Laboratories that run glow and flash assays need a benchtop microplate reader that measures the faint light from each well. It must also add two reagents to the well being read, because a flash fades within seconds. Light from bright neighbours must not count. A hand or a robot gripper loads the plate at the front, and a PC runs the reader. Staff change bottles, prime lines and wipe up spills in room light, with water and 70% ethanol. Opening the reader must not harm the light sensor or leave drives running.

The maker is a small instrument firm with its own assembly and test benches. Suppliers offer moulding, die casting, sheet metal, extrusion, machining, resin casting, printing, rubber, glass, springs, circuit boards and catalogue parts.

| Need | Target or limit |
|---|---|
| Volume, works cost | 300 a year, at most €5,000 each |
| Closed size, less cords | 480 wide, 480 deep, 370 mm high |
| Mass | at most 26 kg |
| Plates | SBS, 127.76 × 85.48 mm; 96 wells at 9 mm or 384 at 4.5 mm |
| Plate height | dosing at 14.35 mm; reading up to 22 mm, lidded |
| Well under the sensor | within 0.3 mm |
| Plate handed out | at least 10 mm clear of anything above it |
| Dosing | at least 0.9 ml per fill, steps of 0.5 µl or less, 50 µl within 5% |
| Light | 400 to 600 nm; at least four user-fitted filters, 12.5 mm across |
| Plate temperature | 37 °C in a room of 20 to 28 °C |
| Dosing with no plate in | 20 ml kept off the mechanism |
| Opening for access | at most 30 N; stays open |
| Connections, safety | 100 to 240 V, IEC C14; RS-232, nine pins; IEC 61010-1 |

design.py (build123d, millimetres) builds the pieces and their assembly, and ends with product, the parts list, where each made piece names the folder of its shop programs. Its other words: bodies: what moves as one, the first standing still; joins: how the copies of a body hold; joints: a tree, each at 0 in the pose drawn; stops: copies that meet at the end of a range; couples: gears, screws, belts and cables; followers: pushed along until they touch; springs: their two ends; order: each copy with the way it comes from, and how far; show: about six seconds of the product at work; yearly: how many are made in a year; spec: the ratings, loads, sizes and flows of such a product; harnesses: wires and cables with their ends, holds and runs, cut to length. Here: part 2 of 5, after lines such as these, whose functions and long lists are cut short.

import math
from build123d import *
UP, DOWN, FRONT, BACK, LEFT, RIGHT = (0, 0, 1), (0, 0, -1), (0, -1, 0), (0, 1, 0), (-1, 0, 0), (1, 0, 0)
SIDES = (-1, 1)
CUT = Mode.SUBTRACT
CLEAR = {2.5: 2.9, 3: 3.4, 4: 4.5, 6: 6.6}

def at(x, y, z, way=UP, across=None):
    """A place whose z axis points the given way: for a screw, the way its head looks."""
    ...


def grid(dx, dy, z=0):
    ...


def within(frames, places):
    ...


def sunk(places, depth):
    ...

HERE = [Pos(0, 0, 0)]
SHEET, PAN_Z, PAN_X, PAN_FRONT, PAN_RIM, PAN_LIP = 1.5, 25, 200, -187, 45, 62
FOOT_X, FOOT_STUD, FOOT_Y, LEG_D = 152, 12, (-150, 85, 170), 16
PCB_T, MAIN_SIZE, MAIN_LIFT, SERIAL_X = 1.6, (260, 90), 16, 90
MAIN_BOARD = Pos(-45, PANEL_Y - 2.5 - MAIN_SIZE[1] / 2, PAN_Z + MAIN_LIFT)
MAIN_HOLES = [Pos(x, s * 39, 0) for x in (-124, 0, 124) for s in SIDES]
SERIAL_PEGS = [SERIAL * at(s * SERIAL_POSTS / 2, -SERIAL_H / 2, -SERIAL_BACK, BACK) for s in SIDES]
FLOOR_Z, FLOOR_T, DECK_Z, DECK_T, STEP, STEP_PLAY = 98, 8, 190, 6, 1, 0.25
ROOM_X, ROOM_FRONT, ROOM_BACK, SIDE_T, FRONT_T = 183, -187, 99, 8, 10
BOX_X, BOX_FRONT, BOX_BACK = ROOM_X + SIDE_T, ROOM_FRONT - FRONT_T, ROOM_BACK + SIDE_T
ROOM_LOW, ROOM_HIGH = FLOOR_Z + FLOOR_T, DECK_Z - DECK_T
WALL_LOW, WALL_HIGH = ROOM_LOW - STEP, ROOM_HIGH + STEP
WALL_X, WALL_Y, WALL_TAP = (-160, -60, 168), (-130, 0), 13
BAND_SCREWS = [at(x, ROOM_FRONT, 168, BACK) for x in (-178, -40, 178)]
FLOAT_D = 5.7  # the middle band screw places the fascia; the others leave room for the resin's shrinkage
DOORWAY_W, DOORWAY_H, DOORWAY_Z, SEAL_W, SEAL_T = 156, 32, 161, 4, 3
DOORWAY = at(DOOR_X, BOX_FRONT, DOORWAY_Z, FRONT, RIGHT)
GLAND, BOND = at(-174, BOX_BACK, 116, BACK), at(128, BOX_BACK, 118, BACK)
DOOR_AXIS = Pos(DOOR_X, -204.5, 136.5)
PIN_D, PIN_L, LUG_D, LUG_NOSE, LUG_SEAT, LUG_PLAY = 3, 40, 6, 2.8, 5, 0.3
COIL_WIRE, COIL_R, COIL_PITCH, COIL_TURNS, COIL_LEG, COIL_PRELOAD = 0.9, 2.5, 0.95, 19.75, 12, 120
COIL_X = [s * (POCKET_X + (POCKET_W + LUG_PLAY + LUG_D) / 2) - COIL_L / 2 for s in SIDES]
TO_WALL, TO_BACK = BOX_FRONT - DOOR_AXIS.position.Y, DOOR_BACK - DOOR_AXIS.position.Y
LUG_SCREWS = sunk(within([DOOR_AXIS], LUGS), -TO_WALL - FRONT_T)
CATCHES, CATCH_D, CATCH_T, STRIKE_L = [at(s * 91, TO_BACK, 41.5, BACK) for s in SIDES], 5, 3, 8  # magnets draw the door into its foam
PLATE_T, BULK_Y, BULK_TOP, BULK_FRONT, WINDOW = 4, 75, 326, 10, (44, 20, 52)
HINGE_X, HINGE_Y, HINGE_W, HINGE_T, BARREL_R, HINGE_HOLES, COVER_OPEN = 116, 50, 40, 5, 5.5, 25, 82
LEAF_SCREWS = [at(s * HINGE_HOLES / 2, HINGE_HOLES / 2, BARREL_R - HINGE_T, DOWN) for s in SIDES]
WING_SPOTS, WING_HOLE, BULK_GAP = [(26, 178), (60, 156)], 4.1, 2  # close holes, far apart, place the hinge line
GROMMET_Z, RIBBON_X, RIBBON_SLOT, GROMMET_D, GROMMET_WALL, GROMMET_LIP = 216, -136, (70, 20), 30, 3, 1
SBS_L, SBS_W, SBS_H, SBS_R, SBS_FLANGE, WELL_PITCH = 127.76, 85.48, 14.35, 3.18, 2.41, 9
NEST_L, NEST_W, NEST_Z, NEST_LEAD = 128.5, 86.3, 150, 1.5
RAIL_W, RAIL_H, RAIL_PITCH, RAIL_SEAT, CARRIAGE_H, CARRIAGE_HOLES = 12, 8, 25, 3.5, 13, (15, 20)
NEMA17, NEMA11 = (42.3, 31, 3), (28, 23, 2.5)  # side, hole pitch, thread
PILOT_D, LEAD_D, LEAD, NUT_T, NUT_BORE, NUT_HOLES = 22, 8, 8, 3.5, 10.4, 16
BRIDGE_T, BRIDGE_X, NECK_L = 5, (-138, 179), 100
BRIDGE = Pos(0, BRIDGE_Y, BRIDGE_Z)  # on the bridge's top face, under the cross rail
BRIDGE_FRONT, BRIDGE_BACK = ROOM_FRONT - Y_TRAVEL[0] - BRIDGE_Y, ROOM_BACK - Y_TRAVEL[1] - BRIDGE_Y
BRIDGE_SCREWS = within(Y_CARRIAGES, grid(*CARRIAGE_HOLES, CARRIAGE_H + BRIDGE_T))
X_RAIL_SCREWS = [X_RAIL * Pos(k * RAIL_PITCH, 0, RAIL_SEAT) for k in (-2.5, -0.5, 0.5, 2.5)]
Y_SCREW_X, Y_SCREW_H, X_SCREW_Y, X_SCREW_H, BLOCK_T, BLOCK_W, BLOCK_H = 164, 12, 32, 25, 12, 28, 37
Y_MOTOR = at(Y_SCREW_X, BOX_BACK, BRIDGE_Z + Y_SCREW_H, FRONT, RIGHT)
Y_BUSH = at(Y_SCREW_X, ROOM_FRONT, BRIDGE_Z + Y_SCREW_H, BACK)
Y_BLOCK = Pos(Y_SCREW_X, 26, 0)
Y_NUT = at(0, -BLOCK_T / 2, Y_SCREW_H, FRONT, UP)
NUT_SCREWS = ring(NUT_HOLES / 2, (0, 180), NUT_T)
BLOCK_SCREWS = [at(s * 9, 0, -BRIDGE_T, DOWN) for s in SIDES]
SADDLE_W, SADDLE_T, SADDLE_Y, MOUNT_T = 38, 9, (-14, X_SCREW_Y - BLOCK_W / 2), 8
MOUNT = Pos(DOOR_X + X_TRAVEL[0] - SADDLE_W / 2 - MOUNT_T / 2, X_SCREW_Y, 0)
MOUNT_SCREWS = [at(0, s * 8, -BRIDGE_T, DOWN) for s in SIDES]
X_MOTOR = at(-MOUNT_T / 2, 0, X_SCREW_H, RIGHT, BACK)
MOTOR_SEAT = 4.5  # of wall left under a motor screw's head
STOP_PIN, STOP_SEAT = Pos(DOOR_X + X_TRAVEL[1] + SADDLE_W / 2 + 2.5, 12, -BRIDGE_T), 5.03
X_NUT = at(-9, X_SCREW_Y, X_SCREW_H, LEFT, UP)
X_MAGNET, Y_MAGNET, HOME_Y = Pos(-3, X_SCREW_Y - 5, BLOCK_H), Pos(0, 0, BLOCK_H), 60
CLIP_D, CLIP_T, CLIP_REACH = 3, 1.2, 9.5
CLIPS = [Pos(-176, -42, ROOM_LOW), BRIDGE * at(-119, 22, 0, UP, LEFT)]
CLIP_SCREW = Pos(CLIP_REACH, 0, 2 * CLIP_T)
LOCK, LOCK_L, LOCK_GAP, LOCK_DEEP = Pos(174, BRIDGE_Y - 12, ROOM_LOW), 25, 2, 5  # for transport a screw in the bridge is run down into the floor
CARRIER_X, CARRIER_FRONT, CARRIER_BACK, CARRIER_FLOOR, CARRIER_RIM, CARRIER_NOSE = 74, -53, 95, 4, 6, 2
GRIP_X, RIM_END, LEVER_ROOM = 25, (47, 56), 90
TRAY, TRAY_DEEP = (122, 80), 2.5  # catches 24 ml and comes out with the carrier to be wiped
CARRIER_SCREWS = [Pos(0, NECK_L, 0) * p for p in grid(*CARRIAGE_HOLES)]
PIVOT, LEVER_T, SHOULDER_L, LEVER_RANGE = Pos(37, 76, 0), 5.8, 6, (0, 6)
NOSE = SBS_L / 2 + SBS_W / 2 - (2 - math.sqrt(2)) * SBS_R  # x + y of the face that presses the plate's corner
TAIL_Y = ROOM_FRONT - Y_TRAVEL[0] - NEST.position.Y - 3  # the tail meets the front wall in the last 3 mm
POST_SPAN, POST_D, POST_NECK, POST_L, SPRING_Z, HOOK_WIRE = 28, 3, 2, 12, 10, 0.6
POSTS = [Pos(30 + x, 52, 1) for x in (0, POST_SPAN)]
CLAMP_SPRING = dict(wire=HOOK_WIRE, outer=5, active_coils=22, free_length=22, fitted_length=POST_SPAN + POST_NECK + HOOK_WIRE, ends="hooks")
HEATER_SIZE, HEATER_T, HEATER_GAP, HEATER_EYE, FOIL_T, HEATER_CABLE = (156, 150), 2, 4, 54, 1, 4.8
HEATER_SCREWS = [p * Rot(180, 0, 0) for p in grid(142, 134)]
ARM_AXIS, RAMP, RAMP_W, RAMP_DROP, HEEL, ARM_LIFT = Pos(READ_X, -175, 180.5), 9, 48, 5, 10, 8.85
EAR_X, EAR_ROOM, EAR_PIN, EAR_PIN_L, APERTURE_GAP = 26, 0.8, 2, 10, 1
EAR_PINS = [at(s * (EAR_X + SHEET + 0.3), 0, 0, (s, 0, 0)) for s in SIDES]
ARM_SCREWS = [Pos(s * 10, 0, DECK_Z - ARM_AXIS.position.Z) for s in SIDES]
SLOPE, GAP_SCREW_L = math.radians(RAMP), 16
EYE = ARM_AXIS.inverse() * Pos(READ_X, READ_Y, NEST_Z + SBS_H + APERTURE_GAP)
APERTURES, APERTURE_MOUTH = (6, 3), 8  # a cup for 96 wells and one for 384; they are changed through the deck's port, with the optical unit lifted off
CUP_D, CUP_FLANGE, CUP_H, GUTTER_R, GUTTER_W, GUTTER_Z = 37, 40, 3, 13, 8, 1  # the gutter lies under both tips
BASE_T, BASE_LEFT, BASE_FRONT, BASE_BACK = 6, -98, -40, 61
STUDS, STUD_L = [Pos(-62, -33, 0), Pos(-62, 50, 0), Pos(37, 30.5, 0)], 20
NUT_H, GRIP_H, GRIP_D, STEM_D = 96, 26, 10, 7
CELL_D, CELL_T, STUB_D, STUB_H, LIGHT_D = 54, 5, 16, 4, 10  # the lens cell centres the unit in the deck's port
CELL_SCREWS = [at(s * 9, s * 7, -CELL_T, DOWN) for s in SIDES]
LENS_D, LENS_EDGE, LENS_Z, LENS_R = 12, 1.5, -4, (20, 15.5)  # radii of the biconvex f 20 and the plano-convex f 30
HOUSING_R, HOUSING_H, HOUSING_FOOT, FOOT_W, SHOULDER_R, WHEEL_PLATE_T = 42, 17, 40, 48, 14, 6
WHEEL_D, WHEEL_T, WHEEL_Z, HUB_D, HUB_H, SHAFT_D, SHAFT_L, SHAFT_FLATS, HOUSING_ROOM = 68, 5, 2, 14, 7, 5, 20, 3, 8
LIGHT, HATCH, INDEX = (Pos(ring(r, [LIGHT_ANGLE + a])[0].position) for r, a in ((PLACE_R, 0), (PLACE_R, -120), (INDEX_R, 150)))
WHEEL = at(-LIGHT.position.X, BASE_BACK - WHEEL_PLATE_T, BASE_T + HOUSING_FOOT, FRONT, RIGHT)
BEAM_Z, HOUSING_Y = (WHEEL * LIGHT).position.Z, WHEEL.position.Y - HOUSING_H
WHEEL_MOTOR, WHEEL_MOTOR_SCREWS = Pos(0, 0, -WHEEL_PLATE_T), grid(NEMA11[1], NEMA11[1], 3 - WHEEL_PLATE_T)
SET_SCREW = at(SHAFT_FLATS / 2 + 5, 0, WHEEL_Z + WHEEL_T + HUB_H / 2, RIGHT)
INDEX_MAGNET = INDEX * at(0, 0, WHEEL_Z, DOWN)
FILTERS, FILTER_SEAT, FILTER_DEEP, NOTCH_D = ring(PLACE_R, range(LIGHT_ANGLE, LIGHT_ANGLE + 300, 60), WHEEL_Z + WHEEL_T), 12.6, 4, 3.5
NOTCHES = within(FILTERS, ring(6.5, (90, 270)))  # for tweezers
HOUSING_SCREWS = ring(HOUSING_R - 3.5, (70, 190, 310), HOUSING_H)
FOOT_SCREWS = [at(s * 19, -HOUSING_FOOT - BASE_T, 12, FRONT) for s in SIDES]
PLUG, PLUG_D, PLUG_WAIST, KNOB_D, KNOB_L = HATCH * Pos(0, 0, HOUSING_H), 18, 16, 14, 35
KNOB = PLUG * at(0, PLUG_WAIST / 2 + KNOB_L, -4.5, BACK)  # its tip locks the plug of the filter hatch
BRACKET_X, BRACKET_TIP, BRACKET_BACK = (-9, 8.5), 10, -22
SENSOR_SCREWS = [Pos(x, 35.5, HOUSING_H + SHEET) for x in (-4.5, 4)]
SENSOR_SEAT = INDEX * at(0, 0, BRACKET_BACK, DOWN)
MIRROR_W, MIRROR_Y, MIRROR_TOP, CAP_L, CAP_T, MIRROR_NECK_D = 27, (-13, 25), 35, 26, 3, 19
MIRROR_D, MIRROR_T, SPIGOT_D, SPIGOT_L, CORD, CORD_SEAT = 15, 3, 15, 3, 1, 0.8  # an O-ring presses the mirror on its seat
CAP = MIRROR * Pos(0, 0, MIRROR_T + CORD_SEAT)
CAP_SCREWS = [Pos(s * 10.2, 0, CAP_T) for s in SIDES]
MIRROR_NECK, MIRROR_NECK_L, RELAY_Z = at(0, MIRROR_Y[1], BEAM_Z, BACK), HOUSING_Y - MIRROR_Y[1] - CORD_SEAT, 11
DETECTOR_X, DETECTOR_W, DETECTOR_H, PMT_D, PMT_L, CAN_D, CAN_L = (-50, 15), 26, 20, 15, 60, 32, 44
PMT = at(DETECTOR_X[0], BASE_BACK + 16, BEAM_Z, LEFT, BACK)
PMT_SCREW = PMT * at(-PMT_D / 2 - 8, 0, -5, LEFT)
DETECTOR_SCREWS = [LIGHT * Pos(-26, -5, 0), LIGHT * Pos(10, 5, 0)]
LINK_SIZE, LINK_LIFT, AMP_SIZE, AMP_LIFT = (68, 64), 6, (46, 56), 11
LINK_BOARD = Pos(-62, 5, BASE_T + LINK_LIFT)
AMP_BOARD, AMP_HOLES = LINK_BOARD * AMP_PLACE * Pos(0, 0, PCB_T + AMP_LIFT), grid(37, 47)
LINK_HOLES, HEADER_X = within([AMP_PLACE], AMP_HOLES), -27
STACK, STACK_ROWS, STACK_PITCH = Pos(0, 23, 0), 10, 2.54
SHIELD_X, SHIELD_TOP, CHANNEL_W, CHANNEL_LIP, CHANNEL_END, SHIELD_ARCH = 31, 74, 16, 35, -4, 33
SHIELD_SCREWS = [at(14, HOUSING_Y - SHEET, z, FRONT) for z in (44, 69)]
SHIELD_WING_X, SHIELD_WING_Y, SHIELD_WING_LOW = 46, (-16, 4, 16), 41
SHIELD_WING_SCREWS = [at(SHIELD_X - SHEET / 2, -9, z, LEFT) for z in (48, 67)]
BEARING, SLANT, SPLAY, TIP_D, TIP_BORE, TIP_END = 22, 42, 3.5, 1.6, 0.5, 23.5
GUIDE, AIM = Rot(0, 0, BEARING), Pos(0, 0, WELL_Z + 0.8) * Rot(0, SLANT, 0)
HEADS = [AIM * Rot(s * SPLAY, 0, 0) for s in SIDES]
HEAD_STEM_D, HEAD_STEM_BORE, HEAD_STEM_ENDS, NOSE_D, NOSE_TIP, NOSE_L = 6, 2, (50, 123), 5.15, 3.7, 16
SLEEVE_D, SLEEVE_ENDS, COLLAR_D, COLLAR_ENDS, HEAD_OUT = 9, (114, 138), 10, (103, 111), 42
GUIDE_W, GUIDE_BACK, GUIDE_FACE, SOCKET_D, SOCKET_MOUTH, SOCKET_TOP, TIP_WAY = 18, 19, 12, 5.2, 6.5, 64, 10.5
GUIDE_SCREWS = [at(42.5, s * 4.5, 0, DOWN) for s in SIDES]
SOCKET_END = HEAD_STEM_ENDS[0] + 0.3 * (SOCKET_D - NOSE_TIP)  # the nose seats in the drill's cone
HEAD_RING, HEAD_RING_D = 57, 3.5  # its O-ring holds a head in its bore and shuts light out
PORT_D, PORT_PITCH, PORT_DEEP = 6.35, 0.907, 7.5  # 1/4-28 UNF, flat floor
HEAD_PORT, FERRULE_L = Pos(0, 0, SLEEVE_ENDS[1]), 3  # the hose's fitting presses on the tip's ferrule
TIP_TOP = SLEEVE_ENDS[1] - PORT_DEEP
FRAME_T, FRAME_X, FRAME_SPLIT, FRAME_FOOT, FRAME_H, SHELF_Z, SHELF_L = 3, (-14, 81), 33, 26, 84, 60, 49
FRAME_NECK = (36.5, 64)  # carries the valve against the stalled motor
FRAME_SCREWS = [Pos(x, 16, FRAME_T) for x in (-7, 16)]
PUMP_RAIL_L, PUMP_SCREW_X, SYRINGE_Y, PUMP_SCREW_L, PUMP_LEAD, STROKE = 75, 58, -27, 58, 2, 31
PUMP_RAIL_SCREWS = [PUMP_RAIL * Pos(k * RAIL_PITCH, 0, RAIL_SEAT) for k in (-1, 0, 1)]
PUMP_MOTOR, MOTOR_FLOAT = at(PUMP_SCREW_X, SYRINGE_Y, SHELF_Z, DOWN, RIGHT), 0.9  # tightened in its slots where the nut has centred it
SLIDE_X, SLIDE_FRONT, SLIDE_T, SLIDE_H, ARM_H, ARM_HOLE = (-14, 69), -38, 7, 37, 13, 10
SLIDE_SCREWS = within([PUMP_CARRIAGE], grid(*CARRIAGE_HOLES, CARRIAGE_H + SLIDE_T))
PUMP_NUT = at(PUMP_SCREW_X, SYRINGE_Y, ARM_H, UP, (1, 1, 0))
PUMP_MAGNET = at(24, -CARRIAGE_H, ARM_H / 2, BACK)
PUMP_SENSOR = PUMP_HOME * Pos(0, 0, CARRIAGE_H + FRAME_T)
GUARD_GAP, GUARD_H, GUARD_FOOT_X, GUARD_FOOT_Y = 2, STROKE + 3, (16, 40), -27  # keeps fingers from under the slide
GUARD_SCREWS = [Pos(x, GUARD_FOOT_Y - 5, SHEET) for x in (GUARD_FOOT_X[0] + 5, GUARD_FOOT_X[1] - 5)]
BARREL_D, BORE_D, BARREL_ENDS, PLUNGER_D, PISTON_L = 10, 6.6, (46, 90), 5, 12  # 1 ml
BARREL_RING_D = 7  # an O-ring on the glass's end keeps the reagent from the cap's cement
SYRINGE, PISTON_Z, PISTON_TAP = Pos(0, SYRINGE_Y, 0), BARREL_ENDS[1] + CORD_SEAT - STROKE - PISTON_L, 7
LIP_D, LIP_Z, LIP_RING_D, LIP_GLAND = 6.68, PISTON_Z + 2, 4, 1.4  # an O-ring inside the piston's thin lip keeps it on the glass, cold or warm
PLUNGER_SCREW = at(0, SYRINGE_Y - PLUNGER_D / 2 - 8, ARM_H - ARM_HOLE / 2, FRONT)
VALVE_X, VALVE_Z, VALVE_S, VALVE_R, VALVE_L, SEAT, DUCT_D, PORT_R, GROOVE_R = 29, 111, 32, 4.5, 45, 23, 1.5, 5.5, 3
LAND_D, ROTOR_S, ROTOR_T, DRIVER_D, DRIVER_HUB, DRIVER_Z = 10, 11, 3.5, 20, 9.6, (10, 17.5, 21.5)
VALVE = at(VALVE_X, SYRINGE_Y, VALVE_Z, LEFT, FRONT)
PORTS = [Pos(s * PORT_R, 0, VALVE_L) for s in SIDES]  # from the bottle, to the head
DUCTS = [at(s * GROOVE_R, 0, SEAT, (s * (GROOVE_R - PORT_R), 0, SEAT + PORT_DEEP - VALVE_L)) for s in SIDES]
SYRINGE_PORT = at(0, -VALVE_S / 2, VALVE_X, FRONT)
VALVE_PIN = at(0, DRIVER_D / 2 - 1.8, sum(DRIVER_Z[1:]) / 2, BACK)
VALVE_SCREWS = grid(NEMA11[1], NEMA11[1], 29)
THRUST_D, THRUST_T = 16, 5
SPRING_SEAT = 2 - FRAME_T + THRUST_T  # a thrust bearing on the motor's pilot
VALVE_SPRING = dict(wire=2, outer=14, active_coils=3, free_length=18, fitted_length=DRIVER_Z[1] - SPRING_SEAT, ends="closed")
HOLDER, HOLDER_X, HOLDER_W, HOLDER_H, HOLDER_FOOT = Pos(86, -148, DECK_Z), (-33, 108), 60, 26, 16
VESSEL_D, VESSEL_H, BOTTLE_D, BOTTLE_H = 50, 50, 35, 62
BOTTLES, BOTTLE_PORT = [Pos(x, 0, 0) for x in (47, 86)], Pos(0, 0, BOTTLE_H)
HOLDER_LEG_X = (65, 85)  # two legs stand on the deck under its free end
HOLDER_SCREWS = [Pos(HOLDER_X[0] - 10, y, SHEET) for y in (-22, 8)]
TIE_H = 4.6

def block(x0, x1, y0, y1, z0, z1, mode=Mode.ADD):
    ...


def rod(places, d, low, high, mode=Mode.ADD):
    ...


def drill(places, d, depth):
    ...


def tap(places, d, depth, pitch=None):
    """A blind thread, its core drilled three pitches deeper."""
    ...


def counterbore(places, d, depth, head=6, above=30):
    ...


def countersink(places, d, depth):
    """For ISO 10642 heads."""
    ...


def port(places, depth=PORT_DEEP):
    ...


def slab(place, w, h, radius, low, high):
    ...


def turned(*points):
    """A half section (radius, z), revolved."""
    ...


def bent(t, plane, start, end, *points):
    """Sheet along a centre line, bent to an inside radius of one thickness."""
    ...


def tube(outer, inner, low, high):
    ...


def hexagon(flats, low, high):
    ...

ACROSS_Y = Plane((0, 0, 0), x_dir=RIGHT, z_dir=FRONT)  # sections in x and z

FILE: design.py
def wall_threads(spots):
    tap([at(x, y, WALL_HIGH) for x, y in spots] + [at(x, y, WALL_LOW, DOWN) for x, y in spots], 4, WALL_TAP)


def end_wall(inside, outside):
    block(-BOX_X, BOX_X, inside, outside, WALL_LOW, WALL_HIGH)
    for s in SIDES:  # rebates for the side walls
        block(s * ROOM_X, s * BOX_X, inside, inside + math.copysign(STEP, inside), WALL_LOW, WALL_HIGH, CUT)
    wall_threads([(x, (inside + outside) / 2) for x in WALL_X])


def motor_seat(motor, thickness):
    """NEMA 17 face, its screws sunk in the other side."""
    rod([motor], PILOT_D + 0.1, 0, thickness, CUT)
    counterbore(motor_screws(motor), 3, MOTOR_SEAT)


def motor_screws(motor, seat=MOTOR_SEAT):
    return within([motor], grid(NEMA17[1], NEMA17[1], seat))


def make_front_wall():
    with BuildPart() as wall:
        end_wall(ROOM_FRONT, BOX_FRONT)
        add(slab(DOORWAY, DOORWAY_W, DOORWAY_H, SEAL_W, -FRONT_T, 0), mode=CUT)
        drill([Y_BUSH], 12, 8.5)
        drill(BAND_SCREWS[1:2], CLEAR[4], FRONT_T)
        drill(BAND_SCREWS[::2], FLOAT_D, FRONT_T)
        drill(LUG_SCREWS, CLEAR[3], FRONT_T)
        rod(LUG_SCREWS, LUG_D + 0.05, -FRONT_T, LUG_SEAT - FRONT_T, CUT)
        rod(within([DOOR_AXIS], CATCHES), CATCH_D + 0.05, 0, STRIKE_L, CUT)
        drill([DOOR_AXIS * at(x, TO_WALL, COIL_R, FRONT) for x in COIL_X], 1.1, 6)
    return wall.part


def make_rear_wall():
    with BuildPart() as wall:
        end_wall(ROOM_BACK, BOX_BACK)
        motor_seat(Y_MOTOR, SIDE_T)
        drill([GLAND], 12, SIDE_T)
        drill([BOND], 4, SIDE_T)
    return wall.part


def make_side_wall():
    with BuildPart() as wall:
        block(-SIDE_T / 2, SIDE_T / 2, ROOM_FRONT - STEP + STEP_PLAY, ROOM_BACK + STEP - STEP_PLAY, WALL_LOW, WALL_HIGH)
        wall_threads([(0, y) for y in WALL_Y])
        drill([at(SIDE_T / 2, y, z, RIGHT) for y, z in WING_SPOTS], 4, SIDE_T)
    return wall.part


def make_heater_plate():
    with BuildPart() as plate:
        add(slab(HERE[0], *HEATER_SIZE, 6, 0, HEATER_T))
        rod(HERE, HEATER_EYE, 0, HEATER_T, CUT)
        drill(HEATER_SCREWS, CLEAR[3], HEATER_T)
    return plate.part


# ---------------------------------------------------------------- stage
def nut_seat(nut, depth):
    drill([nut], NUT_BORE, depth)
    drill(within([nut], sunk(NUT_SCREWS, NUT_T)), 3, depth)


def make_bridge():
    with BuildPart() as bridge:
        block(*BRIDGE_X, BRIDGE_FRONT, BRIDGE_BACK, -BRIDGE_T, 0)
        fillet(bridge.edges().filter_by(Axis.Z), 4)
        drill(BRIDGE_SCREWS, CLEAR[3], BRIDGE_T)
        drill(sunk(X_RAIL_SCREWS, RAIL_SEAT), 3, BRIDGE_T)
        countersink(within([Y_BLOCK], BLOCK_SCREWS) + within([MOUNT], MOUNT_SCREWS), 4, BRIDGE_T)
        drill([BRIDGE.inverse() * CLIPS[1] * CLIP_SCREW], 4, 2 * BRIDGE_T)
        rod([STOP_PIN], STOP_SEAT, 0, BRIDGE_T, CUT)
        rod([BRIDGE.inverse() * LOCK], 4, 0, LOCK_L, CUT)
    return bridge.part


def make_nut_block():
    with BuildPart() as part:
        block(-BLOCK_W / 2, BLOCK_W / 2, -BLOCK_T / 2, BLOCK_T / 2, 0, BLOCK_H)
        nut_seat(Y_NUT, BLOCK_T)
        tap(sunk(BLOCK_SCREWS, BRIDGE_T), 4, 9)
        drill([Y_MAGNET], 4.1, 2)
    return part.part


def make_motor_mount():
    with BuildPart() as mount:
        block(-MOUNT_T / 2, MOUNT_T / 2, -21, 21, 0, X_SCREW_H + 21)
        motor_seat(X_MOTOR, MOUNT_T)
        tap(sunk(MOUNT_SCREWS, BRIDGE_T), 4, 9)
    return mount.part


def make_saddle():
    x = X_NUT.position.X
    with BuildPart() as saddle:
        block(-SADDLE_W / 2, SADDLE_W / 2, *SADDLE_Y, CARRIAGE_H, CARRIAGE_H + SADDLE_T)
        block(x, x + BLOCK_T, SADDLE_Y[1], SADDLE_Y[1] + BLOCK_W, CARRIAGE_H, BLOCK_H)
        fillet([e for e in saddle.edges().filter_by(Axis.Z) if e.center().Y == SADDLE_Y[1] and abs(e.center().X) < 10 and e.center().Z < CARRIAGE_H + SADDLE_T], 3.2)
        drill(grid(*CARRIAGE_HOLES, CARRIAGE_H + SADDLE_T), CLEAR[3], SADDLE_T)
        nut_seat(X_NUT, BLOCK_T)
        drill([X_MAGNET], 4.1, 2)
    return saddle.part


def make_carrier():
    x, y, neck = CARRIER_X, CARRIER_BACK, SADDLE_W / 2 - 1
    nest = Pos((NEST_L - SBS_L) / 2, (NEST_W - SBS_W) / 2, 0)  # SBS nest; the clamp seats the plate at the front left
    with BuildPart() as carrier:
        with BuildSketch(Plane.XY.offset(-CARRIER_FLOOR)) as plan:
            Polygon((-x, CARRIER_FRONT), (x, CARRIER_FRONT), (x, y), (neck, y), (neck, NECK_L + 16), (-neck, NECK_L + 16), (-neck, 84), (-x, RIM_END[1]), align=None)
            fillet(plan.vertices(), 3.5)
        extrude(amount=CARRIER_FLOOR + CARRIER_RIM)
        add(slab(HERE[0], *TRAY, 7, -TRAY_DEEP, CARRIER_RIM), mode=CUT)
        with BuildSketch() as recess:  # gaps for a gripper's fingers, and the lever's room
            Polygon((-GRIP_X, -70), (GRIP_X, -70), (GRIP_X, RIM_END[1]), RIM_END, (RIM_END[0], 30), (x + 10, 30), (x + 10, LEVER_ROOM),
                    (neck, LEVER_ROOM), (neck, 62), (-GRIP_X, 62), align=None)
            fillet(recess.vertices().filter_by(lambda v: v.Y > 60), 3.5)
            with Locations(nest):
                Rectangle(NEST_L, NEST_W)
                with GridLocations(NEST_L, NEST_W, 2, 2):
                    Circle(3)
        extrude(amount=CARRIER_RIM, mode=CUT)
        with BuildSketch(Plane.XY.offset(CARRIER_RIM - NEST_LEAD)):
            with Locations(nest):
                Rectangle(NEST_L, NEST_W)
        extrude(amount=NEST_LEAD, taper=-45, mode=CUT)
        with Locations(Pos(0, CARRIER_FRONT, -CARRIER_FLOOR) * Rot(45, 0, 0)):  # the edge that pushes the door down
            Box(3 * x, CARRIER_NOSE * math.sqrt(2), CARRIER_NOSE * math.sqrt(2), mode=CUT)
        counterbore(CARRIER_SCREWS, 3, CARRIER_FLOOR)
        drill([PIVOT], 4, CARRIER_FLOOR)
        rod(POSTS[:1], POST_D, -10, 10, CUT)
    return carrier.part


def make_clamp_lever():
    with BuildPart() as lever:
        with BuildSketch() as plan:
            Polygon((25, NOSE - 25), (67, NOSE - 67), (73, NOSE - 61), (68, 80), (81, 80), (81, TAIL_Y), (90, TAIL_Y), (90, LEVER_ROOM - 4),
                    (31, LEVER_ROOM - 4), align=None)
            fillet(plan.vertices(), 2.2)
        extrude(amount=LEVER_T)
        rod([PIVOT], 5.1, 0, LEVER_T, CUT)
        rod(POSTS[1:], POST_D, -10, 10, CUT)
    return lever.part


def coil(spring):
    return tube(spring["outer"], spring["outer"] - 2 * spring["wire"], 0, spring["fitted_length"])


def make_clamp_spring():
    return coil(CLAMP_SPRING)


# ---------------------------------------------------------------- optical unit
def sag(radius, r):
    return radius - math.sqrt(radius ** 2 - r ** 2)


def lens_rise(radius):
    """From a lens's edge to where a seat of the light's bore touches its face."""
    return sag(radius, LENS_D / 2) - sag(radius, LIGHT_D / 2)


def tip_way(z):
    """Where the tips of the two heads cross a level."""
    return GUIDE * Pos((z - AIM.position.Z) * math.tan(math.radians(SLANT)), 0, 0)


def make_lens_cell():
    r, stub, seat = CELL_D / 2, STUB_D / 2 - 0.025, LENS_D / 2 + 0.05
    with BuildPart() as cell:
        add(turned((LIGHT_D / 2, -CELL_T), (r - 0.5, -CELL_T), (r, 0.5 - CELL_T), (r, 0), (stub, 0), (stub, STUB_H), (seat, STUB_H), (seat, LENS_Z), (LIGHT_D / 2, LENS_Z)))
        countersink(CELL_SCREWS, 3, CELL_T)
        drill([tip_way(-CELL_T / 2)], TIP_WAY, CELL_T)
    return cell.part


def make_aperture_arm():
    t, mid, ear = SHEET, SHEET / 2 - RAMP_DROP, EAR_X + SHEET / 2
    _, reach, low = EYE.position
    heel = (Rot(-RAMP, 0, 0) * Pos(0, -HEEL, mid)).position
    knee = (mid / math.cos(SLOPE) - low - t / 2) / math.tan(SLOPE)
    with BuildPart() as arm:
        add(bent(t, Plane.YZ, -RAMP_W / 2, RAMP_W / 2, (heel.Y, heel.Z), (knee, low + t / 2), (reach + RAMP_W / 2, low + t / 2)))
        fillet(arm.edges().filter_by(Axis.Z).group_by(Axis.Y)[-1], RAMP_W / 2 - 1)
        add(Rot(-RAMP, 0, 0) * bent(t, ACROSS_Y, -4, 4, (-ear, 2.5), (-ear, mid), (ear, mid), (ear, 2.5)))
        rod([EYE], CUP_D + 0.2, 0, t, CUT)
        drill(EAR_PINS, EAR_PIN + 0.1, 2 * t)
    return arm.part


def make_arm_block():
    top = ROOM_HIGH - ARM_AXIS.position.Z
    with BuildPart() as part:
        block(0.2 - EAR_X, EAR_X - 0.2, -5, 5, top - 6, top)
        chamfer(part.edges().group_by(Axis.Z)[0], EAR_ROOM)
        drill(EAR_PINS, EAR_PIN, EAR_PIN_L + 1)
        drill(ARM_SCREWS, 3, DECK_T + 6)
    return part.part


def make_aperture_cup(d=APERTURES[0]):
    r, flange, mouth, low = CUP_D / 2, CUP_FLANGE / 2, APERTURE_MOUTH / 2, 0.1  # its face stays inside the arm
    with BuildPart() as cup:
        add(turned((d / 2, low), (r, low), (r, SHEET), (flange, SHEET), (flange, CUP_H), (mouth, CUP_H), (d / 2, CUP_H + d / 2 - mouth)))
        add(tube(2 * GUTTER_R + GUTTER_W, 2 * GUTTER_R - GUTTER_W, GUTTER_Z, CUP_H), mode=CUT)
    return cup.part


def make_narrow_cup():
    return make_aperture_cup(APERTURES[1])


def make_optics_base():
    with BuildPart() as base:
        with BuildSketch() as plan:
            Polygon((BASE_LEFT, BASE_FRONT), (SHIELD_X + 3, BASE_FRONT), (47, 4), (47, BASE_BACK), (BASE_LEFT, BASE_BACK), align=None)
            fillet(plan.vertices(), 3)
        extrude(amount=BASE_T)
        rod(HERE, STUB_D, 0, BASE_T, CUT)
        rod([tip_way(BASE_T / 2)], TIP_WAY, 0, BASE_T, CUT)
        rod(STUDS, CLEAR[4], 0, BASE_T, CUT)
        drill(CELL_SCREWS, 3.6, CELL_T + BASE_T)
        countersink(within([WHEEL], FOOT_SCREWS) + within([GUIDE], GUIDE_SCREWS), 3, BASE_T)
        drill(within([LINK_BOARD], LINK_HOLES), 3, LINK_LIFT + BASE_T)
    return base.part


def make_finger_nut():
    with BuildPart() as nut:
        rod(HERE, GRIP_D, NUT_H - GRIP_H, NUT_H)
        chamfer(nut.edges().filter_by(GeomType.CIRCLE), 1)
        rod(HERE, STEM_D, 0, NUT_H - GRIP_H)
        add([tube(GRIP_D + 1, GRIP_D - 2, z - 1, z + 1) for z in (NUT_H - k * GRIP_H / 4 for k in (1, 2, 3))], mode=CUT)
        tap([at(0, 0, 0, DOWN)], 4, 9)
    return nut.part


def make_filter_wheel():
    """Five seats for 12.5 x 3 filters, delivered empty but for the O-rings that hold them; the sixth place is the shutter."""
    top = WHEEL_Z + WHEEL_T
    with BuildPart() as wheel:
        rod(HERE, WHEEL_D, WHEEL_Z, top)
        rod(HERE, HUB_D, top, top + HUB_H)
        rod(HERE, SHAFT_D + 0.02, 0, top + HUB_H, CUT)
        drill(FILTERS, 11, WHEEL_T)
        drill(FILTERS, FILTER_SEAT, FILTER_DEEP)
        drill(NOTCHES, NOTCH_D, FILTER_DEEP)
        drill([INDEX_MAGNET], 4.1, 2)
        rod([SET_SCREW], 3, -5, 2, CUT)
    return wheel.part


def housing_form(low, high):
    """Round, with a foot, and a shoulder for the knob."""
    with BuildPart() as form:
        with BuildSketch(Plane.XY.offset(low)) as face:
            Circle(HOUSING_R)
            Rectangle(HOUSING_R, HOUSING_R, align=(Align.MAX, Align.MIN))
            Rectangle(FOOT_W, HOUSING_FOOT, align=(Align.CENTER, Align.MAX))
            with Locations((0, -HOUSING_FOOT)):
                Rectangle(FOOT_W, HOUSING_R, align=(Align.CENTER, Align.MAX), mode=CUT)
            fillet(face.vertices().sort_by(lambda v: v.X - v.Y)[0], SHOULDER_R)
            fillet(face.vertices().filter_by(lambda v: 1 - HOUSING_FOOT < v.Y < -1), 6.5)
        extrude(amount=high - low)
    return form.part


def make_wheel_housing():
    light, wall = LIGHT * Pos(0, 0, HOUSING_H), HOUSING_H - HOUSING_ROOM
    with BuildPart() as housing:
        add(housing_form(0, HOUSING_H))
        rod(HERE, WHEEL_D + 2, 0, HOUSING_ROOM, CUT)
        rod(HERE, HUB_D + 4, 0, WHEEL_Z + WHEEL_T + HUB_H + 1, CUT)
        drill(HOUSING_SCREWS, CLEAR[3], HOUSING_H)
        drill([light], LIGHT_D, wall)
        drill([light], SPIGOT_D + 0.5, SPIGOT_L)
        drill([PLUG], PLUG_D, wall)
        drill([KNOB], 4, KNOB_L)
        drill([KNOB], CLEAR[4], KNOB_L - 10)
        tap(sunk(SENSOR_SCREWS + within([WHEEL.inverse()], SHIELD_SCREWS), SHEET), 3, 5.5)
        tap(sunk(FOOT_SCREWS, BASE_T), 3, 7)
    return housing.part


def make_wheel_plate():
    with BuildPart() as plate:
        add(housing_form(-WHEEL_PLATE_T, 0))
        drill(HERE, PILOT_D + 0.1, WHEEL_PLATE_T)
        counterbore(WHEEL_MOTOR_SCREWS, 2.5, WHEEL_PLATE_T, head=5.5)
        drill([LIGHT], LIGHT_D, WHEEL_PLATE_T)
        drill([INDEX], 5, WHEEL_PLATE_T)  # M5 x 0.5: the sensor's thread shuts light out
        drill(HOUSING_SCREWS, 3, HOUSING_H + WHEEL_PLATE_T)
        countersink(DETECTOR_SCREWS, 3, WHEEL_PLATE_T)
    return plate.part


def make_hatch_plug():
    r, waist = PLUG_D / 2 - 0.05, PLUG_WAIST / 2
    return turned((0, -8.5), (r - 0.5, -8.5), (r, -8), (r, -6.7), (waist, -6.7), (waist, -2.3), (r, -2.3), (r, 0), (r + 2, 0), (r + 2, 2), (3, 2), (3, 9), (2.5, 9.5), (0, 9.5))


def make_sensor_bracket():
    t, (x, y, _) = SHEET, INDEX.position
    front, top, back = HOUSING_H + t / 2, HOUSING_R + 1.5 * t, BRACKET_BACK + t / 2
    left, tip, right = BRACKET_X[0], x - BRACKET_TIP / 2, x + BRACKET_TIP / 2
    with BuildPart() as bracket:
        add(bent(t, Plane.YZ, left, right, (HOUSING_R - 11, front), (top, front), (top, back), (y - 6, back)))
        with BuildSketch(ACROSS_Y):  # tapers from the two screws to the sensor
            Polygon((left, front + t), (left, 8), (tip, -10), (tip, back - t), (right, back - t), (right, 8), (BRACKET_X[1], 12), (BRACKET_X[1], front + t), align=None)
        extrude(amount=-top - t, mode=Mode.INTERSECT)
        drill(SENSOR_SCREWS, CLEAR[3], t)
        drill([SENSOR_SEAT], 6, t)
    return bracket.part


def make_detector_block():
    with BuildPart() as part:
        block(*DETECTOR_X, BASE_BACK, BASE_BACK + DETECTOR_W, BEAM_Z - DETECTOR_H / 2, BEAM_Z + DETECTOR_H / 2)
        drill([PMT], PMT_D + 0.1, PMT_L + 1)
        drill([PMT], PMT_D + 2.5 * CORD, CORD_SEAT)
        drill([WHEEL * LIGHT], LIGHT_D, PMT.position.Y - WHEEL.position.Y)
        rod([PMT_SCREW], 3, -10, 1, CUT)
        tap(within([WHEEL], sunk(DETECTOR_SCREWS, WHEEL_PLATE_T)), 3, 7)
    return part.part


def make_mirror_block():
    """About the face on which its cap lies."""
    seat, floor = (SPIGOT_D + 0.05) / 2, -SPIGOT_L - 0.5
    with BuildPart() as part, Locations(CAP.inverse()):
        block(-MIRROR_W / 2, MIRROR_W / 2, *MIRROR_Y, BASE_T, MIRROR_TOP)
        split(bisect_by=Plane.XY, keep=Keep.BOTTOM)
        rod(HERE, LIGHT_D, 0, BEAM_Z + 1, CUT)
        drill([MIRROR_NECK], LIGHT_D - 0.5, MIRROR_Y[1] + 1)
        add(MIRROR_NECK * turned((0, 0), (seat, 0), (seat, floor), (0, floor - 0.6 * seat)), mode=CUT)
        drill([CAP], MIRROR_D + 0.1, MIRROR_T + CORD_SEAT)
        tap(within([CAP], sunk(CAP_SCREWS, CAP_T)) + sunk(CELL_SCREWS, CELL_T + BASE_T), 3, 6)
    return part.part


def make_mirror_neck():
    r, spigot, seat, bore, length = MIRROR_NECK_D / 2, SPIGOT_D / 2, LENS_D / 2 + 0.05, LIGHT_D / 2, MIRROR_NECK_L
    return turned((bore, -SPIGOT_L), (spigot, -SPIGOT_L), (spigot, 0), (r, 0), (r, length), (spigot, length), (spigot, length + SPIGOT_L),
                  (seat, length + SPIGOT_L), (seat, RELAY_Z), (bore, RELAY_Z))


def make_mirror_cap():
    with BuildPart() as cap:
        with BuildSketch() as face:
            Rectangle(MIRROR_W, CAP_L)
            fillet(face.vertices().group_by(Axis.Y)[0], 7)
        extrude(amount=CAP_T)
        drill(CAP_SCREWS, CLEAR[3], CAP_T)
    return cap.part


def make_splash_shield():
    t, x = SHEET, SHIELD_X
    floor, back = BASE_T + t / 2, HOUSING_Y - t / 2
    with BuildPart() as shield:
        add(bent(t, ACROSS_Y, -CHANNEL_END, -BASE_FRONT, (x - CHANNEL_W, CHANNEL_LIP), (x - CHANNEL_W, floor), (x, floor), (x, SHIELD_TOP)))
        add(bent(t, Plane.XY, SHIELD_ARCH, SHIELD_TOP, (x, BASE_FRONT), (x, back), (0, back)))
        drill(SHIELD_SCREWS + SHIELD_WING_SCREWS, CLEAR[3], t)
    return shield.part


def make_shield_wing():
    t, (start, knee, corner) = SHEET, SHIELD_WING_Y
    x, back = SHIELD_X + t, HOUSING_Y - t
    with BuildPart() as wing:
        add(bent(t, Plane.XY, SHIELD_WING_LOW, SHIELD_TOP, (x, start), (x, knee), (SHIELD_WING_X, corner), (SHIELD_WING_X, back), (x + 2, back)))
        drill(SHIELD_WING_SCREWS, CLEAR[3], 2 * t)
    return wing.part


def board(size, holes):
    with BuildPart() as pcb:
        add(slab(HERE[0], *size, 2, 0, PCB_T))
        rod(holes, 3.2, 0, PCB_T, CUT)
    return pcb.part


def make_amplifier_board():
    return board(AMP_SIZE, AMP_HOLES)


def make_link_board():
    return board(LINK_SIZE, LINK_HOLES)

def make_main_board():
    return board(MAIN_SIZE, MAIN_HOLES + sunk(within([MAIN_BOARD.inverse()], SERIAL_PEGS), PCB_T))


# ---------------------------------------------------------------- dispensers
def make_head_guide():
    high, low = ((AIM * Pos(s * GUIDE_FACE / 2, 0, SOCKET_TOP)).position for s in SIDES)  # the face is square to the heads
    r, mouth = SOCKET_D / 2, SOCKET_MOUTH / 2
    socket = turned((0, SOCKET_END - 0.6 * r), (r, SOCKET_END), (r, SOCKET_TOP + r - mouth), (mouth + 1, SOCKET_TOP + 1), (0, SOCKET_TOP + 1))
    with BuildPart() as guide:
        with BuildSketch(ACROSS_Y):
            Polygon((GUIDE_BACK, BASE_T), (low.X, BASE_T), (low.X, low.Z), (high.X, high.Z), (GUIDE_BACK, high.Z), align=None)
        extrude(amount=GUIDE_W / 2, both=True)
        add([head * socket for head in HEADS], mode=CUT)
        rod(HEADS, 2, TIP_END, SOCKET_END, CUT)
        tap(sunk(GUIDE_SCREWS, BASE_T), 3, 7)
    return guide.part


def make_head_stem():
    (low, high), r, nose, bore = HEAD_STEM_ENDS, HEAD_STEM_D / 2, NOSE_D / 2, HEAD_STEM_BORE / 2
    with BuildPart() as stem:
        add(turned((bore, low), (NOSE_TIP / 2, low), (nose, low + 2), (nose, low + NOSE_L), (r, low + NOSE_L + 1), (r, high), (bore, high)))
        add(tube(HEAD_STEM_D, HEAD_RING_D, HEAD_RING - 0.65, HEAD_RING + 0.65), mode=CUT)
    return stem.part


def make_head_sleeve():
    low, high = SLEEVE_ENDS
    with BuildPart() as sleeve:
        rod(HERE, SLEEVE_D, low, high)
        chamfer(sleeve.edges().filter_by(GeomType.CIRCLE), 0.5)
        rod(HERE, HEAD_STEM_D + 0.05, low, HEAD_STEM_ENDS[1], CUT)
        rod(HERE, TIP_D + 0.05, low, high, CUT)
        port([HEAD_PORT], PORT_DEEP + FERRULE_L)
    return sleeve.part


def make_head_collar():
    (low, high), r, bore = COLLAR_ENDS, COLLAR_D / 2, HEAD_STEM_D / 2 + 0.025
    return turned((bore, low), (r - 1, low), (r, low + 1), (r, high), (bore, high))


def make_head_tip():
    return tube(TIP_D, TIP_BORE, TIP_END, TIP_TOP)


def make_pump_frame():
    t, (front, rear) = FRAME_T, FRAME_X
    low, top, tab = VALVE_Z - VALVE_S / 2 - 1, VALVE_Z + VALVE_S / 2 + 1, VALVE_X + t / 2
    with BuildPart() as frame:
        add(bent(t, Plane.YZ, front, FRAME_SPLIT, (FRAME_FOOT, t / 2), (t / 2, t / 2), (t / 2, FRAME_H)))
        add(bent(t, Plane.YZ, FRAME_SPLIT + t, rear, (t / 2, FRAME_H), (t / 2, SHELF_Z - t / 2), (-SHELF_L, SHELF_Z - t / 2)))
        add(bent(t, Plane.XY, low, top, (FRAME_NECK[1], t / 2), (tab, t / 2), (tab, SYRINGE_Y - VALVE_S / 2 - 1)))
        block(front, FRAME_NECK[1], 0, t, SHELF_Z + 2 * t, low - t)
        block(*FRAME_NECK, 0, t, low - t, low)
        drill([at(FRAME_NECK[0], 0, low - t / 2, FRONT)], t, t)  # the relief ends round
        drill(FRAME_SCREWS, CLEAR[4], t)
        drill(PUMP_RAIL_SCREWS, 3, RAIL_SEAT + t)
        drill([PUMP_SENSOR], 5, t)  # M5 x 0.5
        rod([VALVE], PILOT_D + 0.2, -t, t, CUT)
        rod([PUMP_MOTOR], PILOT_D + 0.2 + 2 * MOTOR_FLOAT, -t, t, CUT)
        with BuildSketch(*map(Plane, motor_screws(PUMP_MOTOR, 0))):
            SlotCenterToCenter(2 * MOTOR_FLOAT, CLEAR[3], rotation=90)
        extrude(amount=t, mode=CUT)
        drill(within([VALVE], VALVE_SCREWS), CLEAR[2.5], VALVE_L)
    return frame.part


def make_pump_guard():
    t, off = SHEET, GUARD_GAP + SHEET / 2
    front, side = SLIDE_X[0] - off, SLIDE_FRONT - off
    with BuildPart() as guard:
        add(bent(t, Plane.XY, 5, GUARD_H, (front, -1), (front, side), (SLIDE_X[1], side)))
        add(bent(t, Plane.YZ, *GUARD_FOOT_X, (side, GUARD_H), (side, t / 2), (GUARD_FOOT_Y, t / 2)))
        drill(GUARD_SCREWS, CLEAR[4], t)
    return guard.part


def make_pump_slide():
    start, stop = GUARD_FOOT_X
    with BuildPart() as slide:
        block(*SLIDE_X, SLIDE_FRONT, -CARRIAGE_H, 0, ARM_H)
        block(SLIDE_X[0], FRAME_SPLIT - 3, -CARRIAGE_H - SLIDE_T, -CARRIAGE_H, ARM_H, SLIDE_H)
        add(slab(Pos((start + stop) / 2, SLIDE_FRONT, 0), stop - start + 8, 2 * (GUARD_FOOT_Y + 3 - SLIDE_FRONT), 6.5, 0, ARM_H), mode=CUT)  # clears the guard's foot
        nut_seat(PUMP_NUT, ARM_H)
        drill(SLIDE_SCREWS, CLEAR[3], SLIDE_T)
        drill([SYRINGE * Pos(0, 0, ARM_H)], PLUNGER_D + 0.1, ARM_HOLE)
        rod([PLUNGER_SCREW], 3, -8 - PLUNGER_D / 2, 1, CUT)
        drill([PUMP_MAGNET], 4.1, 2)
    return slide.part


def make_plunger():
    low, r, step, z, tip = ARM_H - ARM_HOLE, PLUNGER_D / 2, LIP_RING_D / 2, LIP_Z, LIP_Z + PISTON_TAP - 0.5  # M3 into the piston
    return turned((0, low), (r - 0.3, low), (r, low + 0.3), (r, z - LIP_GLAND), (step, z - LIP_GLAND), (step, z), (1.15, z), (1.15, z + 1), (1.5, z + 1),
                  (1.5, tip - 0.35), (1.15, tip), (0, tip))


def make_piston():
    """The land at its face guides and wipes; the lip behind seals."""
    r, lip, hollow, top = BORE_D / 2 + 0.01, LIP_D / 2, LIP_RING_D / 2 + CORD_SEAT, PISTON_Z + PISTON_L
    with BuildPart() as piston:
        add(turned((0, LIP_Z), (hollow, LIP_Z), (hollow, PISTON_Z), (lip, PISTON_Z), (lip, LIP_Z), (r, LIP_Z + 1), (r - 0.15, LIP_Z + 1),
                   (r - 0.15, top - 2.5), (r, top - 2.5), (r, top - 0.3), (r - 0.3, top), (0, top)))
        tap([at(0, 0, LIP_Z, DOWN)], 3, PISTON_TAP)
    return piston.part


def make_barrel():
    return tube(BARREL_D, BORE_D, *BARREL_ENDS)


def make_barrel_cap():
    seat, tip, r = BARREL_ENDS[1], VALVE_Z - VALVE_S / 2 + PORT_DEEP, PORT_D / 2
    gland = BARREL_RING_D / 2 + CORD
    return turned((BARREL_D / 2 + 0.05, seat - 6), (7, seat - 6), (7, seat + 3), (2.5, seat + 3), (2.5, seat + 5), (r, seat + 5), (r, tip - 2.2), (2.5, tip - 1.5),
                  (2.5, tip), (DUCT_D / 2, tip), (DUCT_D / 2, seat + CORD_SEAT), (gland, seat + CORD_SEAT), (gland, seat), (BARREL_D / 2 + 0.05, seat))


def make_valve_housing():
    with BuildPart() as housing:
        add(slab(HERE[0], VALVE_S, VALVE_S, VALVE_R, 0, SEAT))
        rod(HERE, THRUST_D + 0.1, 0, SEAT, CUT)
        rod(HERE, DRIVER_D, SPRING_SEAT + 0.5, SEAT, CUT)
        drill(VALVE_SCREWS, CLEAR[2.5], VALVE_L)
        rod([VALVE_PIN], 3, 0, VALVE_S / 2, CUT)
        rod([VALVE_PIN], 4, -VALVE_S, 0, CUT)  # weep hole
    return housing.part


def make_valve_body():
    with BuildPart() as body:
        add(slab(HERE[0], VALVE_S, VALVE_S, VALVE_R, SEAT, VALVE_L))
        port(PORTS + [SYRINGE_PORT])
        rod(DUCTS, DUCT_D, SEAT + PORT_DEEP - VALVE_L - 1, 1, CUT)
        drill([SYRINGE_PORT], DUCT_D, VALVE_S / 2 + 1)
        rod(HERE, DUCT_D, SEAT, VALVE_X + 1, CUT)
        counterbore(VALVE_SCREWS, 2.5, VALVE_L, head=5)
    return body.part


def make_valve_driver():
    hub, low, high = DRIVER_Z
    with BuildPart() as driver:
        rod(HERE, DRIVER_D - 0.2, low, high)
        block(-1.5, DRIVER_D, -DRIVER_D, DRIVER_D, low, high, CUT)
        rod(HERE, DRIVER_D - 4, low, high)
        with BuildSketch(Plane.XY.offset(low)):  # reliefs at the two stops
            with GridLocations(1, DRIVER_D, 1, 2):
                SlotCenterToCenter(4, 3, rotation=90)
        extrude(amount=high - low, mode=CUT)
        rod(HERE, DRIVER_HUB, hub, low)
        block(-SHAFT_FLATS / 2 - 0.05, SHAFT_FLATS / 2 + 0.05, -5, 5, hub, low, CUT)
        add(slab(HERE[0], ROTOR_S, ROTOR_S, 3, SEAT - ROTOR_T, high), mode=CUT)
    return driver.part


def make_valve_rotor():
    """Its groove joins the syringe to one port; half a turn, from stop to stop, brings it to the other."""
    with BuildPart() as rotor:
        add(slab(HERE[0], ROTOR_S - 0.1, ROTOR_S - 0.1, 3, SEAT - ROTOR_T, SEAT - 1))
        rod(HERE, LAND_D, SEAT - 1, SEAT)
        with BuildSketch(Plane.XY.offset(SEAT)):
            SlotCenterPoint((-GROOVE_R / 2, 0), (0, 0), DUCT_D)
        extrude(amount=-1, mode=CUT)
    return rotor.part


def make_valve_spring():
    return coil(VALVE_SPRING)


def make_bottle_holder():
    t, (left, right), leg = SHEET, HOLDER_X, HOLDER_W / 2 + 2 * SHEET
    with BuildPart() as holder:
        add(bent(t, ACROSS_Y, -HOLDER_W / 2, HOLDER_W / 2, (left - HOLDER_FOOT, t / 2), (left, t / 2), (left, HOLDER_H), (right, HOLDER_H)))
        fillet(holder.edges().filter_by(Axis.Z).group_by(Axis.X)[-1], 6)
        add(bent(t, Plane.YZ, *HOLDER_LEG_X, (-leg, 0), (-leg, HOLDER_H), (leg, HOLDER_H), (leg, 0)))
        block(left - HOLDER_FOOT, left + 6, 15, HOLDER_W, 0, 2 * HOLDER_H, CUT)  # clears the optical unit
        rod(BOTTLES, BOTTLE_D + 1, 0, 2 * HOLDER_H, CUT)
        rod(HERE, VESSEL_D + 1, 0, 2 * HOLDER_H, CUT)
        drill(HOLDER_SCREWS, CLEAR[4], t)
    return holder.part


# ---------------------------------------------------------------- bought parts
def make_screw(standard, d, length):
    r = d / 2
    if standard == "ISO4762":
        head, top = {2.5: 2.25, 3: 2.75, 4: 3.5, 6: 5}[d], d
        crown = [(r, 0), (head, 0), (head, 0.9 * d), (head - 0.1 * d, top)]
    elif standard == "ISO7380":
        head, top = {3: 2.85, 4: 3.8, 6: 5.25}[d], 0.55 * d
        crown = [(r, 0), (head, 0), (head, 0.1 * d), (0.75 * head, 0.4 * d), (0.4 * d, top)]
    else:
        top, crown = 0, [(r, -0.62 * d), (1.12 * d, 0)]
    with BuildPart() as screw:
        add(turned((0, -length), (r, -length), *crown, (0, top)))
        add(hexagon(0.63 * d, top - 0.35 * d, top), mode=CUT)
    return screw.part


def make_nut(d, flats, height):
    with BuildPart() as nut:
        add(hexagon(flats, 0, height))
        rod(HERE, d, 0, height, CUT)
    return nut.part


def make_press_nut(d, shank, body, height):
    return turned((d / 2, -0.9), (shank / 2, -0.9), (shank / 2, 0), (body / 2, 0), (body / 2, height), (d / 2, height))


def make_pin(d, length):
    return turned((0, 0), (d / 2, 0), (d / 2, length), (0, length))


def make_o_ring(bore, cord=CORD):
    return Torus((bore + cord) / 2, cord / 2)


def make_spring_post():
    neck = SPRING_Z - 1
    return turned((0, 0), (POST_D / 2, 0), (POST_D / 2, neck - 0.6), (POST_NECK / 2, neck - 0.6), (POST_NECK / 2, neck + 0.6),
                  (POST_D / 2, neck + 0.6), (POST_D / 2, POST_L), (0, POST_L))


def make_shoulder_screw():
    return turned((0, -4), (2, -4), (2, 0), (2.5, 0), (2.5, SHOULDER_L), (4.5, SHOULDER_L), (4.5, SHOULDER_L + 3), (0, SHOULDER_L + 3))


def make_hatch_knob():
    with BuildPart() as knob:
        rod(HERE, KNOB_D, 0, 8)
        fillet(knob.edges().sort_by(Axis.Z)[-1], 2.5)
        rod(HERE, 4, -KNOB_L, 0)
    return knob.part


def make_stack_strip(socket):
    """About the upper board's underside: the socket hangs there, the header stands on the lower board."""
    pins = [Pos((k - (STACK_ROWS - 1) / 2) * STACK_PITCH, s * STACK_PITCH / 2, 0) for k in range(STACK_ROWS) for s in SIDES]
    half, meet = STACK_ROWS * STACK_PITCH / 2, 2.5 - AMP_LIFT
    with BuildPart() as strip:
        block(-half, half, -STACK_PITCH, STACK_PITCH, meet, 0 if socket else -AMP_LIFT)
        rod(pins, 0.8, meet, meet + 6, CUT if socket else Mode.ADD)
    return strip.part


def make_foot():
    return turned((0, -FOOT_STUD), (3, -FOOT_STUD), (3, 0), (19, 0), (16, PAN_Z), (0, PAN_Z))


def make_grommet():
    r, bore, t = GROMMET_D / 2, GROMMET_D / 2 - GROMMET_WALL, PLATE_T / 2
    return turned((bore, -t - 2), (r - 0.5, -t - 2), (r + GROMMET_LIP, -t), (r, -t), (r, t), (r + 3.5, t), (r + 3.5, t + 2), (bore, t + 2))


def make_ribbon_grommet():
    (w, h), t = RIBBON_SLOT, PLATE_T / 2
    with BuildPart() as grommet:
        add([slab(HERE[0], w + 2 * lip, h + 2 * lip, 6 + lip, low, high) for lip, low, high in ((GROMMET_LIP, -t - 2, -t), (0, -t, t), (2.5, t, t + 2))])
        add(slab(HERE[0], w - 2 * GROMMET_WALL, h - 2 * GROMMET_WALL, 3, -2 * t - 1, 2 * t + 1), mode=CUT)
    return grommet.part


def make_gland(cable):
    with BuildPart() as gland:
        add([turned((0, -8), (6, -8), (6, 5.5), (8.4, 5.5), (8.4, 16), (6, 22), (0, 22)), hexagon(15, 0, 3.5)])
        rod(HERE, cable + 0.2, -8, 22, CUT)
    return gland.part


def make_cable_clip():
    axis = [at(0, 0, CLIP_D / 2 + CLIP_T, BACK)]
    with BuildPart() as clip:
        rod(axis, CLIP_D + 2 * CLIP_T, -5, 5)
        block(0, CLIP_REACH + 5, -5, 5, 0, 2 * CLIP_T)
        rod(axis, CLIP_D, -5, 5, CUT)
        drill([CLIP_SCREW], 4.4, 2 * CLIP_T)
    return clip.part


def make_tie_mount():
    with BuildPart() as mount:
        add([slab(HERE[0], 19, 19, 1, 0, 1.4), slab(HERE[0], 9, 9, 1, 0, TIE_H)])
        block(-2.2, 2.2, -5, 5, 1.4, 3.2, CUT)
    return mount.part


def make_hinge_leaf(fixed):
    axis, split_at = [at(0, 0, 0, RIGHT)], (4.8 if fixed else -5)
    with BuildPart() as leaf:
        block(-HINGE_W / 2, HINGE_W / 2, BARREL_R + 0.3, HINGE_W / 2, BARREL_R - HINGE_T, BARREL_R)
        block(-HINGE_W / 2, split_at, 0, BARREL_R + 0.3, BARREL_R - HINGE_T, BARREL_R)
        rod(axis, 2 * BARREL_R, -HINGE_W / 2, split_at)
        rod(axis, 5 if fixed else 5.04, -HINGE_W / 2, HINGE_W / 2 - 1, Mode.ADD if fixed else CUT)
        countersink(LEAF_SCREWS, 4, HINGE_T)
    return leaf.part


def rail_section(length, play):
    w, n, h = RAIL_W / 2 + play, RAIL_W / 2 - 1 + play, RAIL_H + play
    with BuildPart() as bar:
        with BuildSketch(Plane.YZ):
            Polygon((-w, 0), (w, 0), (w, 3.6), (n, 4.6), (n, 5.4), (w, 6.4), (w, h), (-w, h), (-w, 6.4), (-n, 5.4), (-n, 4.6), (-w, 3.6), align=None)
        extrude(amount=length / 2, both=True)
    return bar.part


def make_rail(length):
    count = length // RAIL_PITCH
    with BuildPart() as rail:
        add(rail_section(length, 0))
        counterbore([Pos((k - (count - 1) / 2) * RAIL_PITCH, 0, RAIL_SEAT) for k in range(count)], 3, RAIL_SEAT)
    return rail.part


def make_carriage():
    with BuildPart() as carriage:
        block(-10.85, 10.85, -13.5, 13.5, 3, CARRIAGE_H)
        block(-17.35, 17.35, -13, 13, 3, CARRIAGE_H - 0.5)
        add(rail_section(40, 0.05), mode=CUT)
        drill(grid(*CARRIAGE_HOLES, CARRIAGE_H), 3, 3.5)
    return carriage.part


def make_stepper(nema, length, shaft):
    side, holes, thread = nema
    with BuildPart() as motor:
        block(-side / 2, side / 2, -side / 2, side / 2, -length, 0)
        chamfer(motor.edges().filter_by(Axis.Z), side / 12)
        rod(HERE, PILOT_D, 0, 2)
        rod(HERE, shaft + 0.1, -8, 2, CUT)
        drill(grid(holes, holes), thread, 4.5)
    return motor.part


def make_lead_screw(length):
    return turned((0, -7.9), (LEAD_D / 2, -7.9), (LEAD_D / 2, length - 0.8), (LEAD_D / 2 - 0.8, length), (0, length))
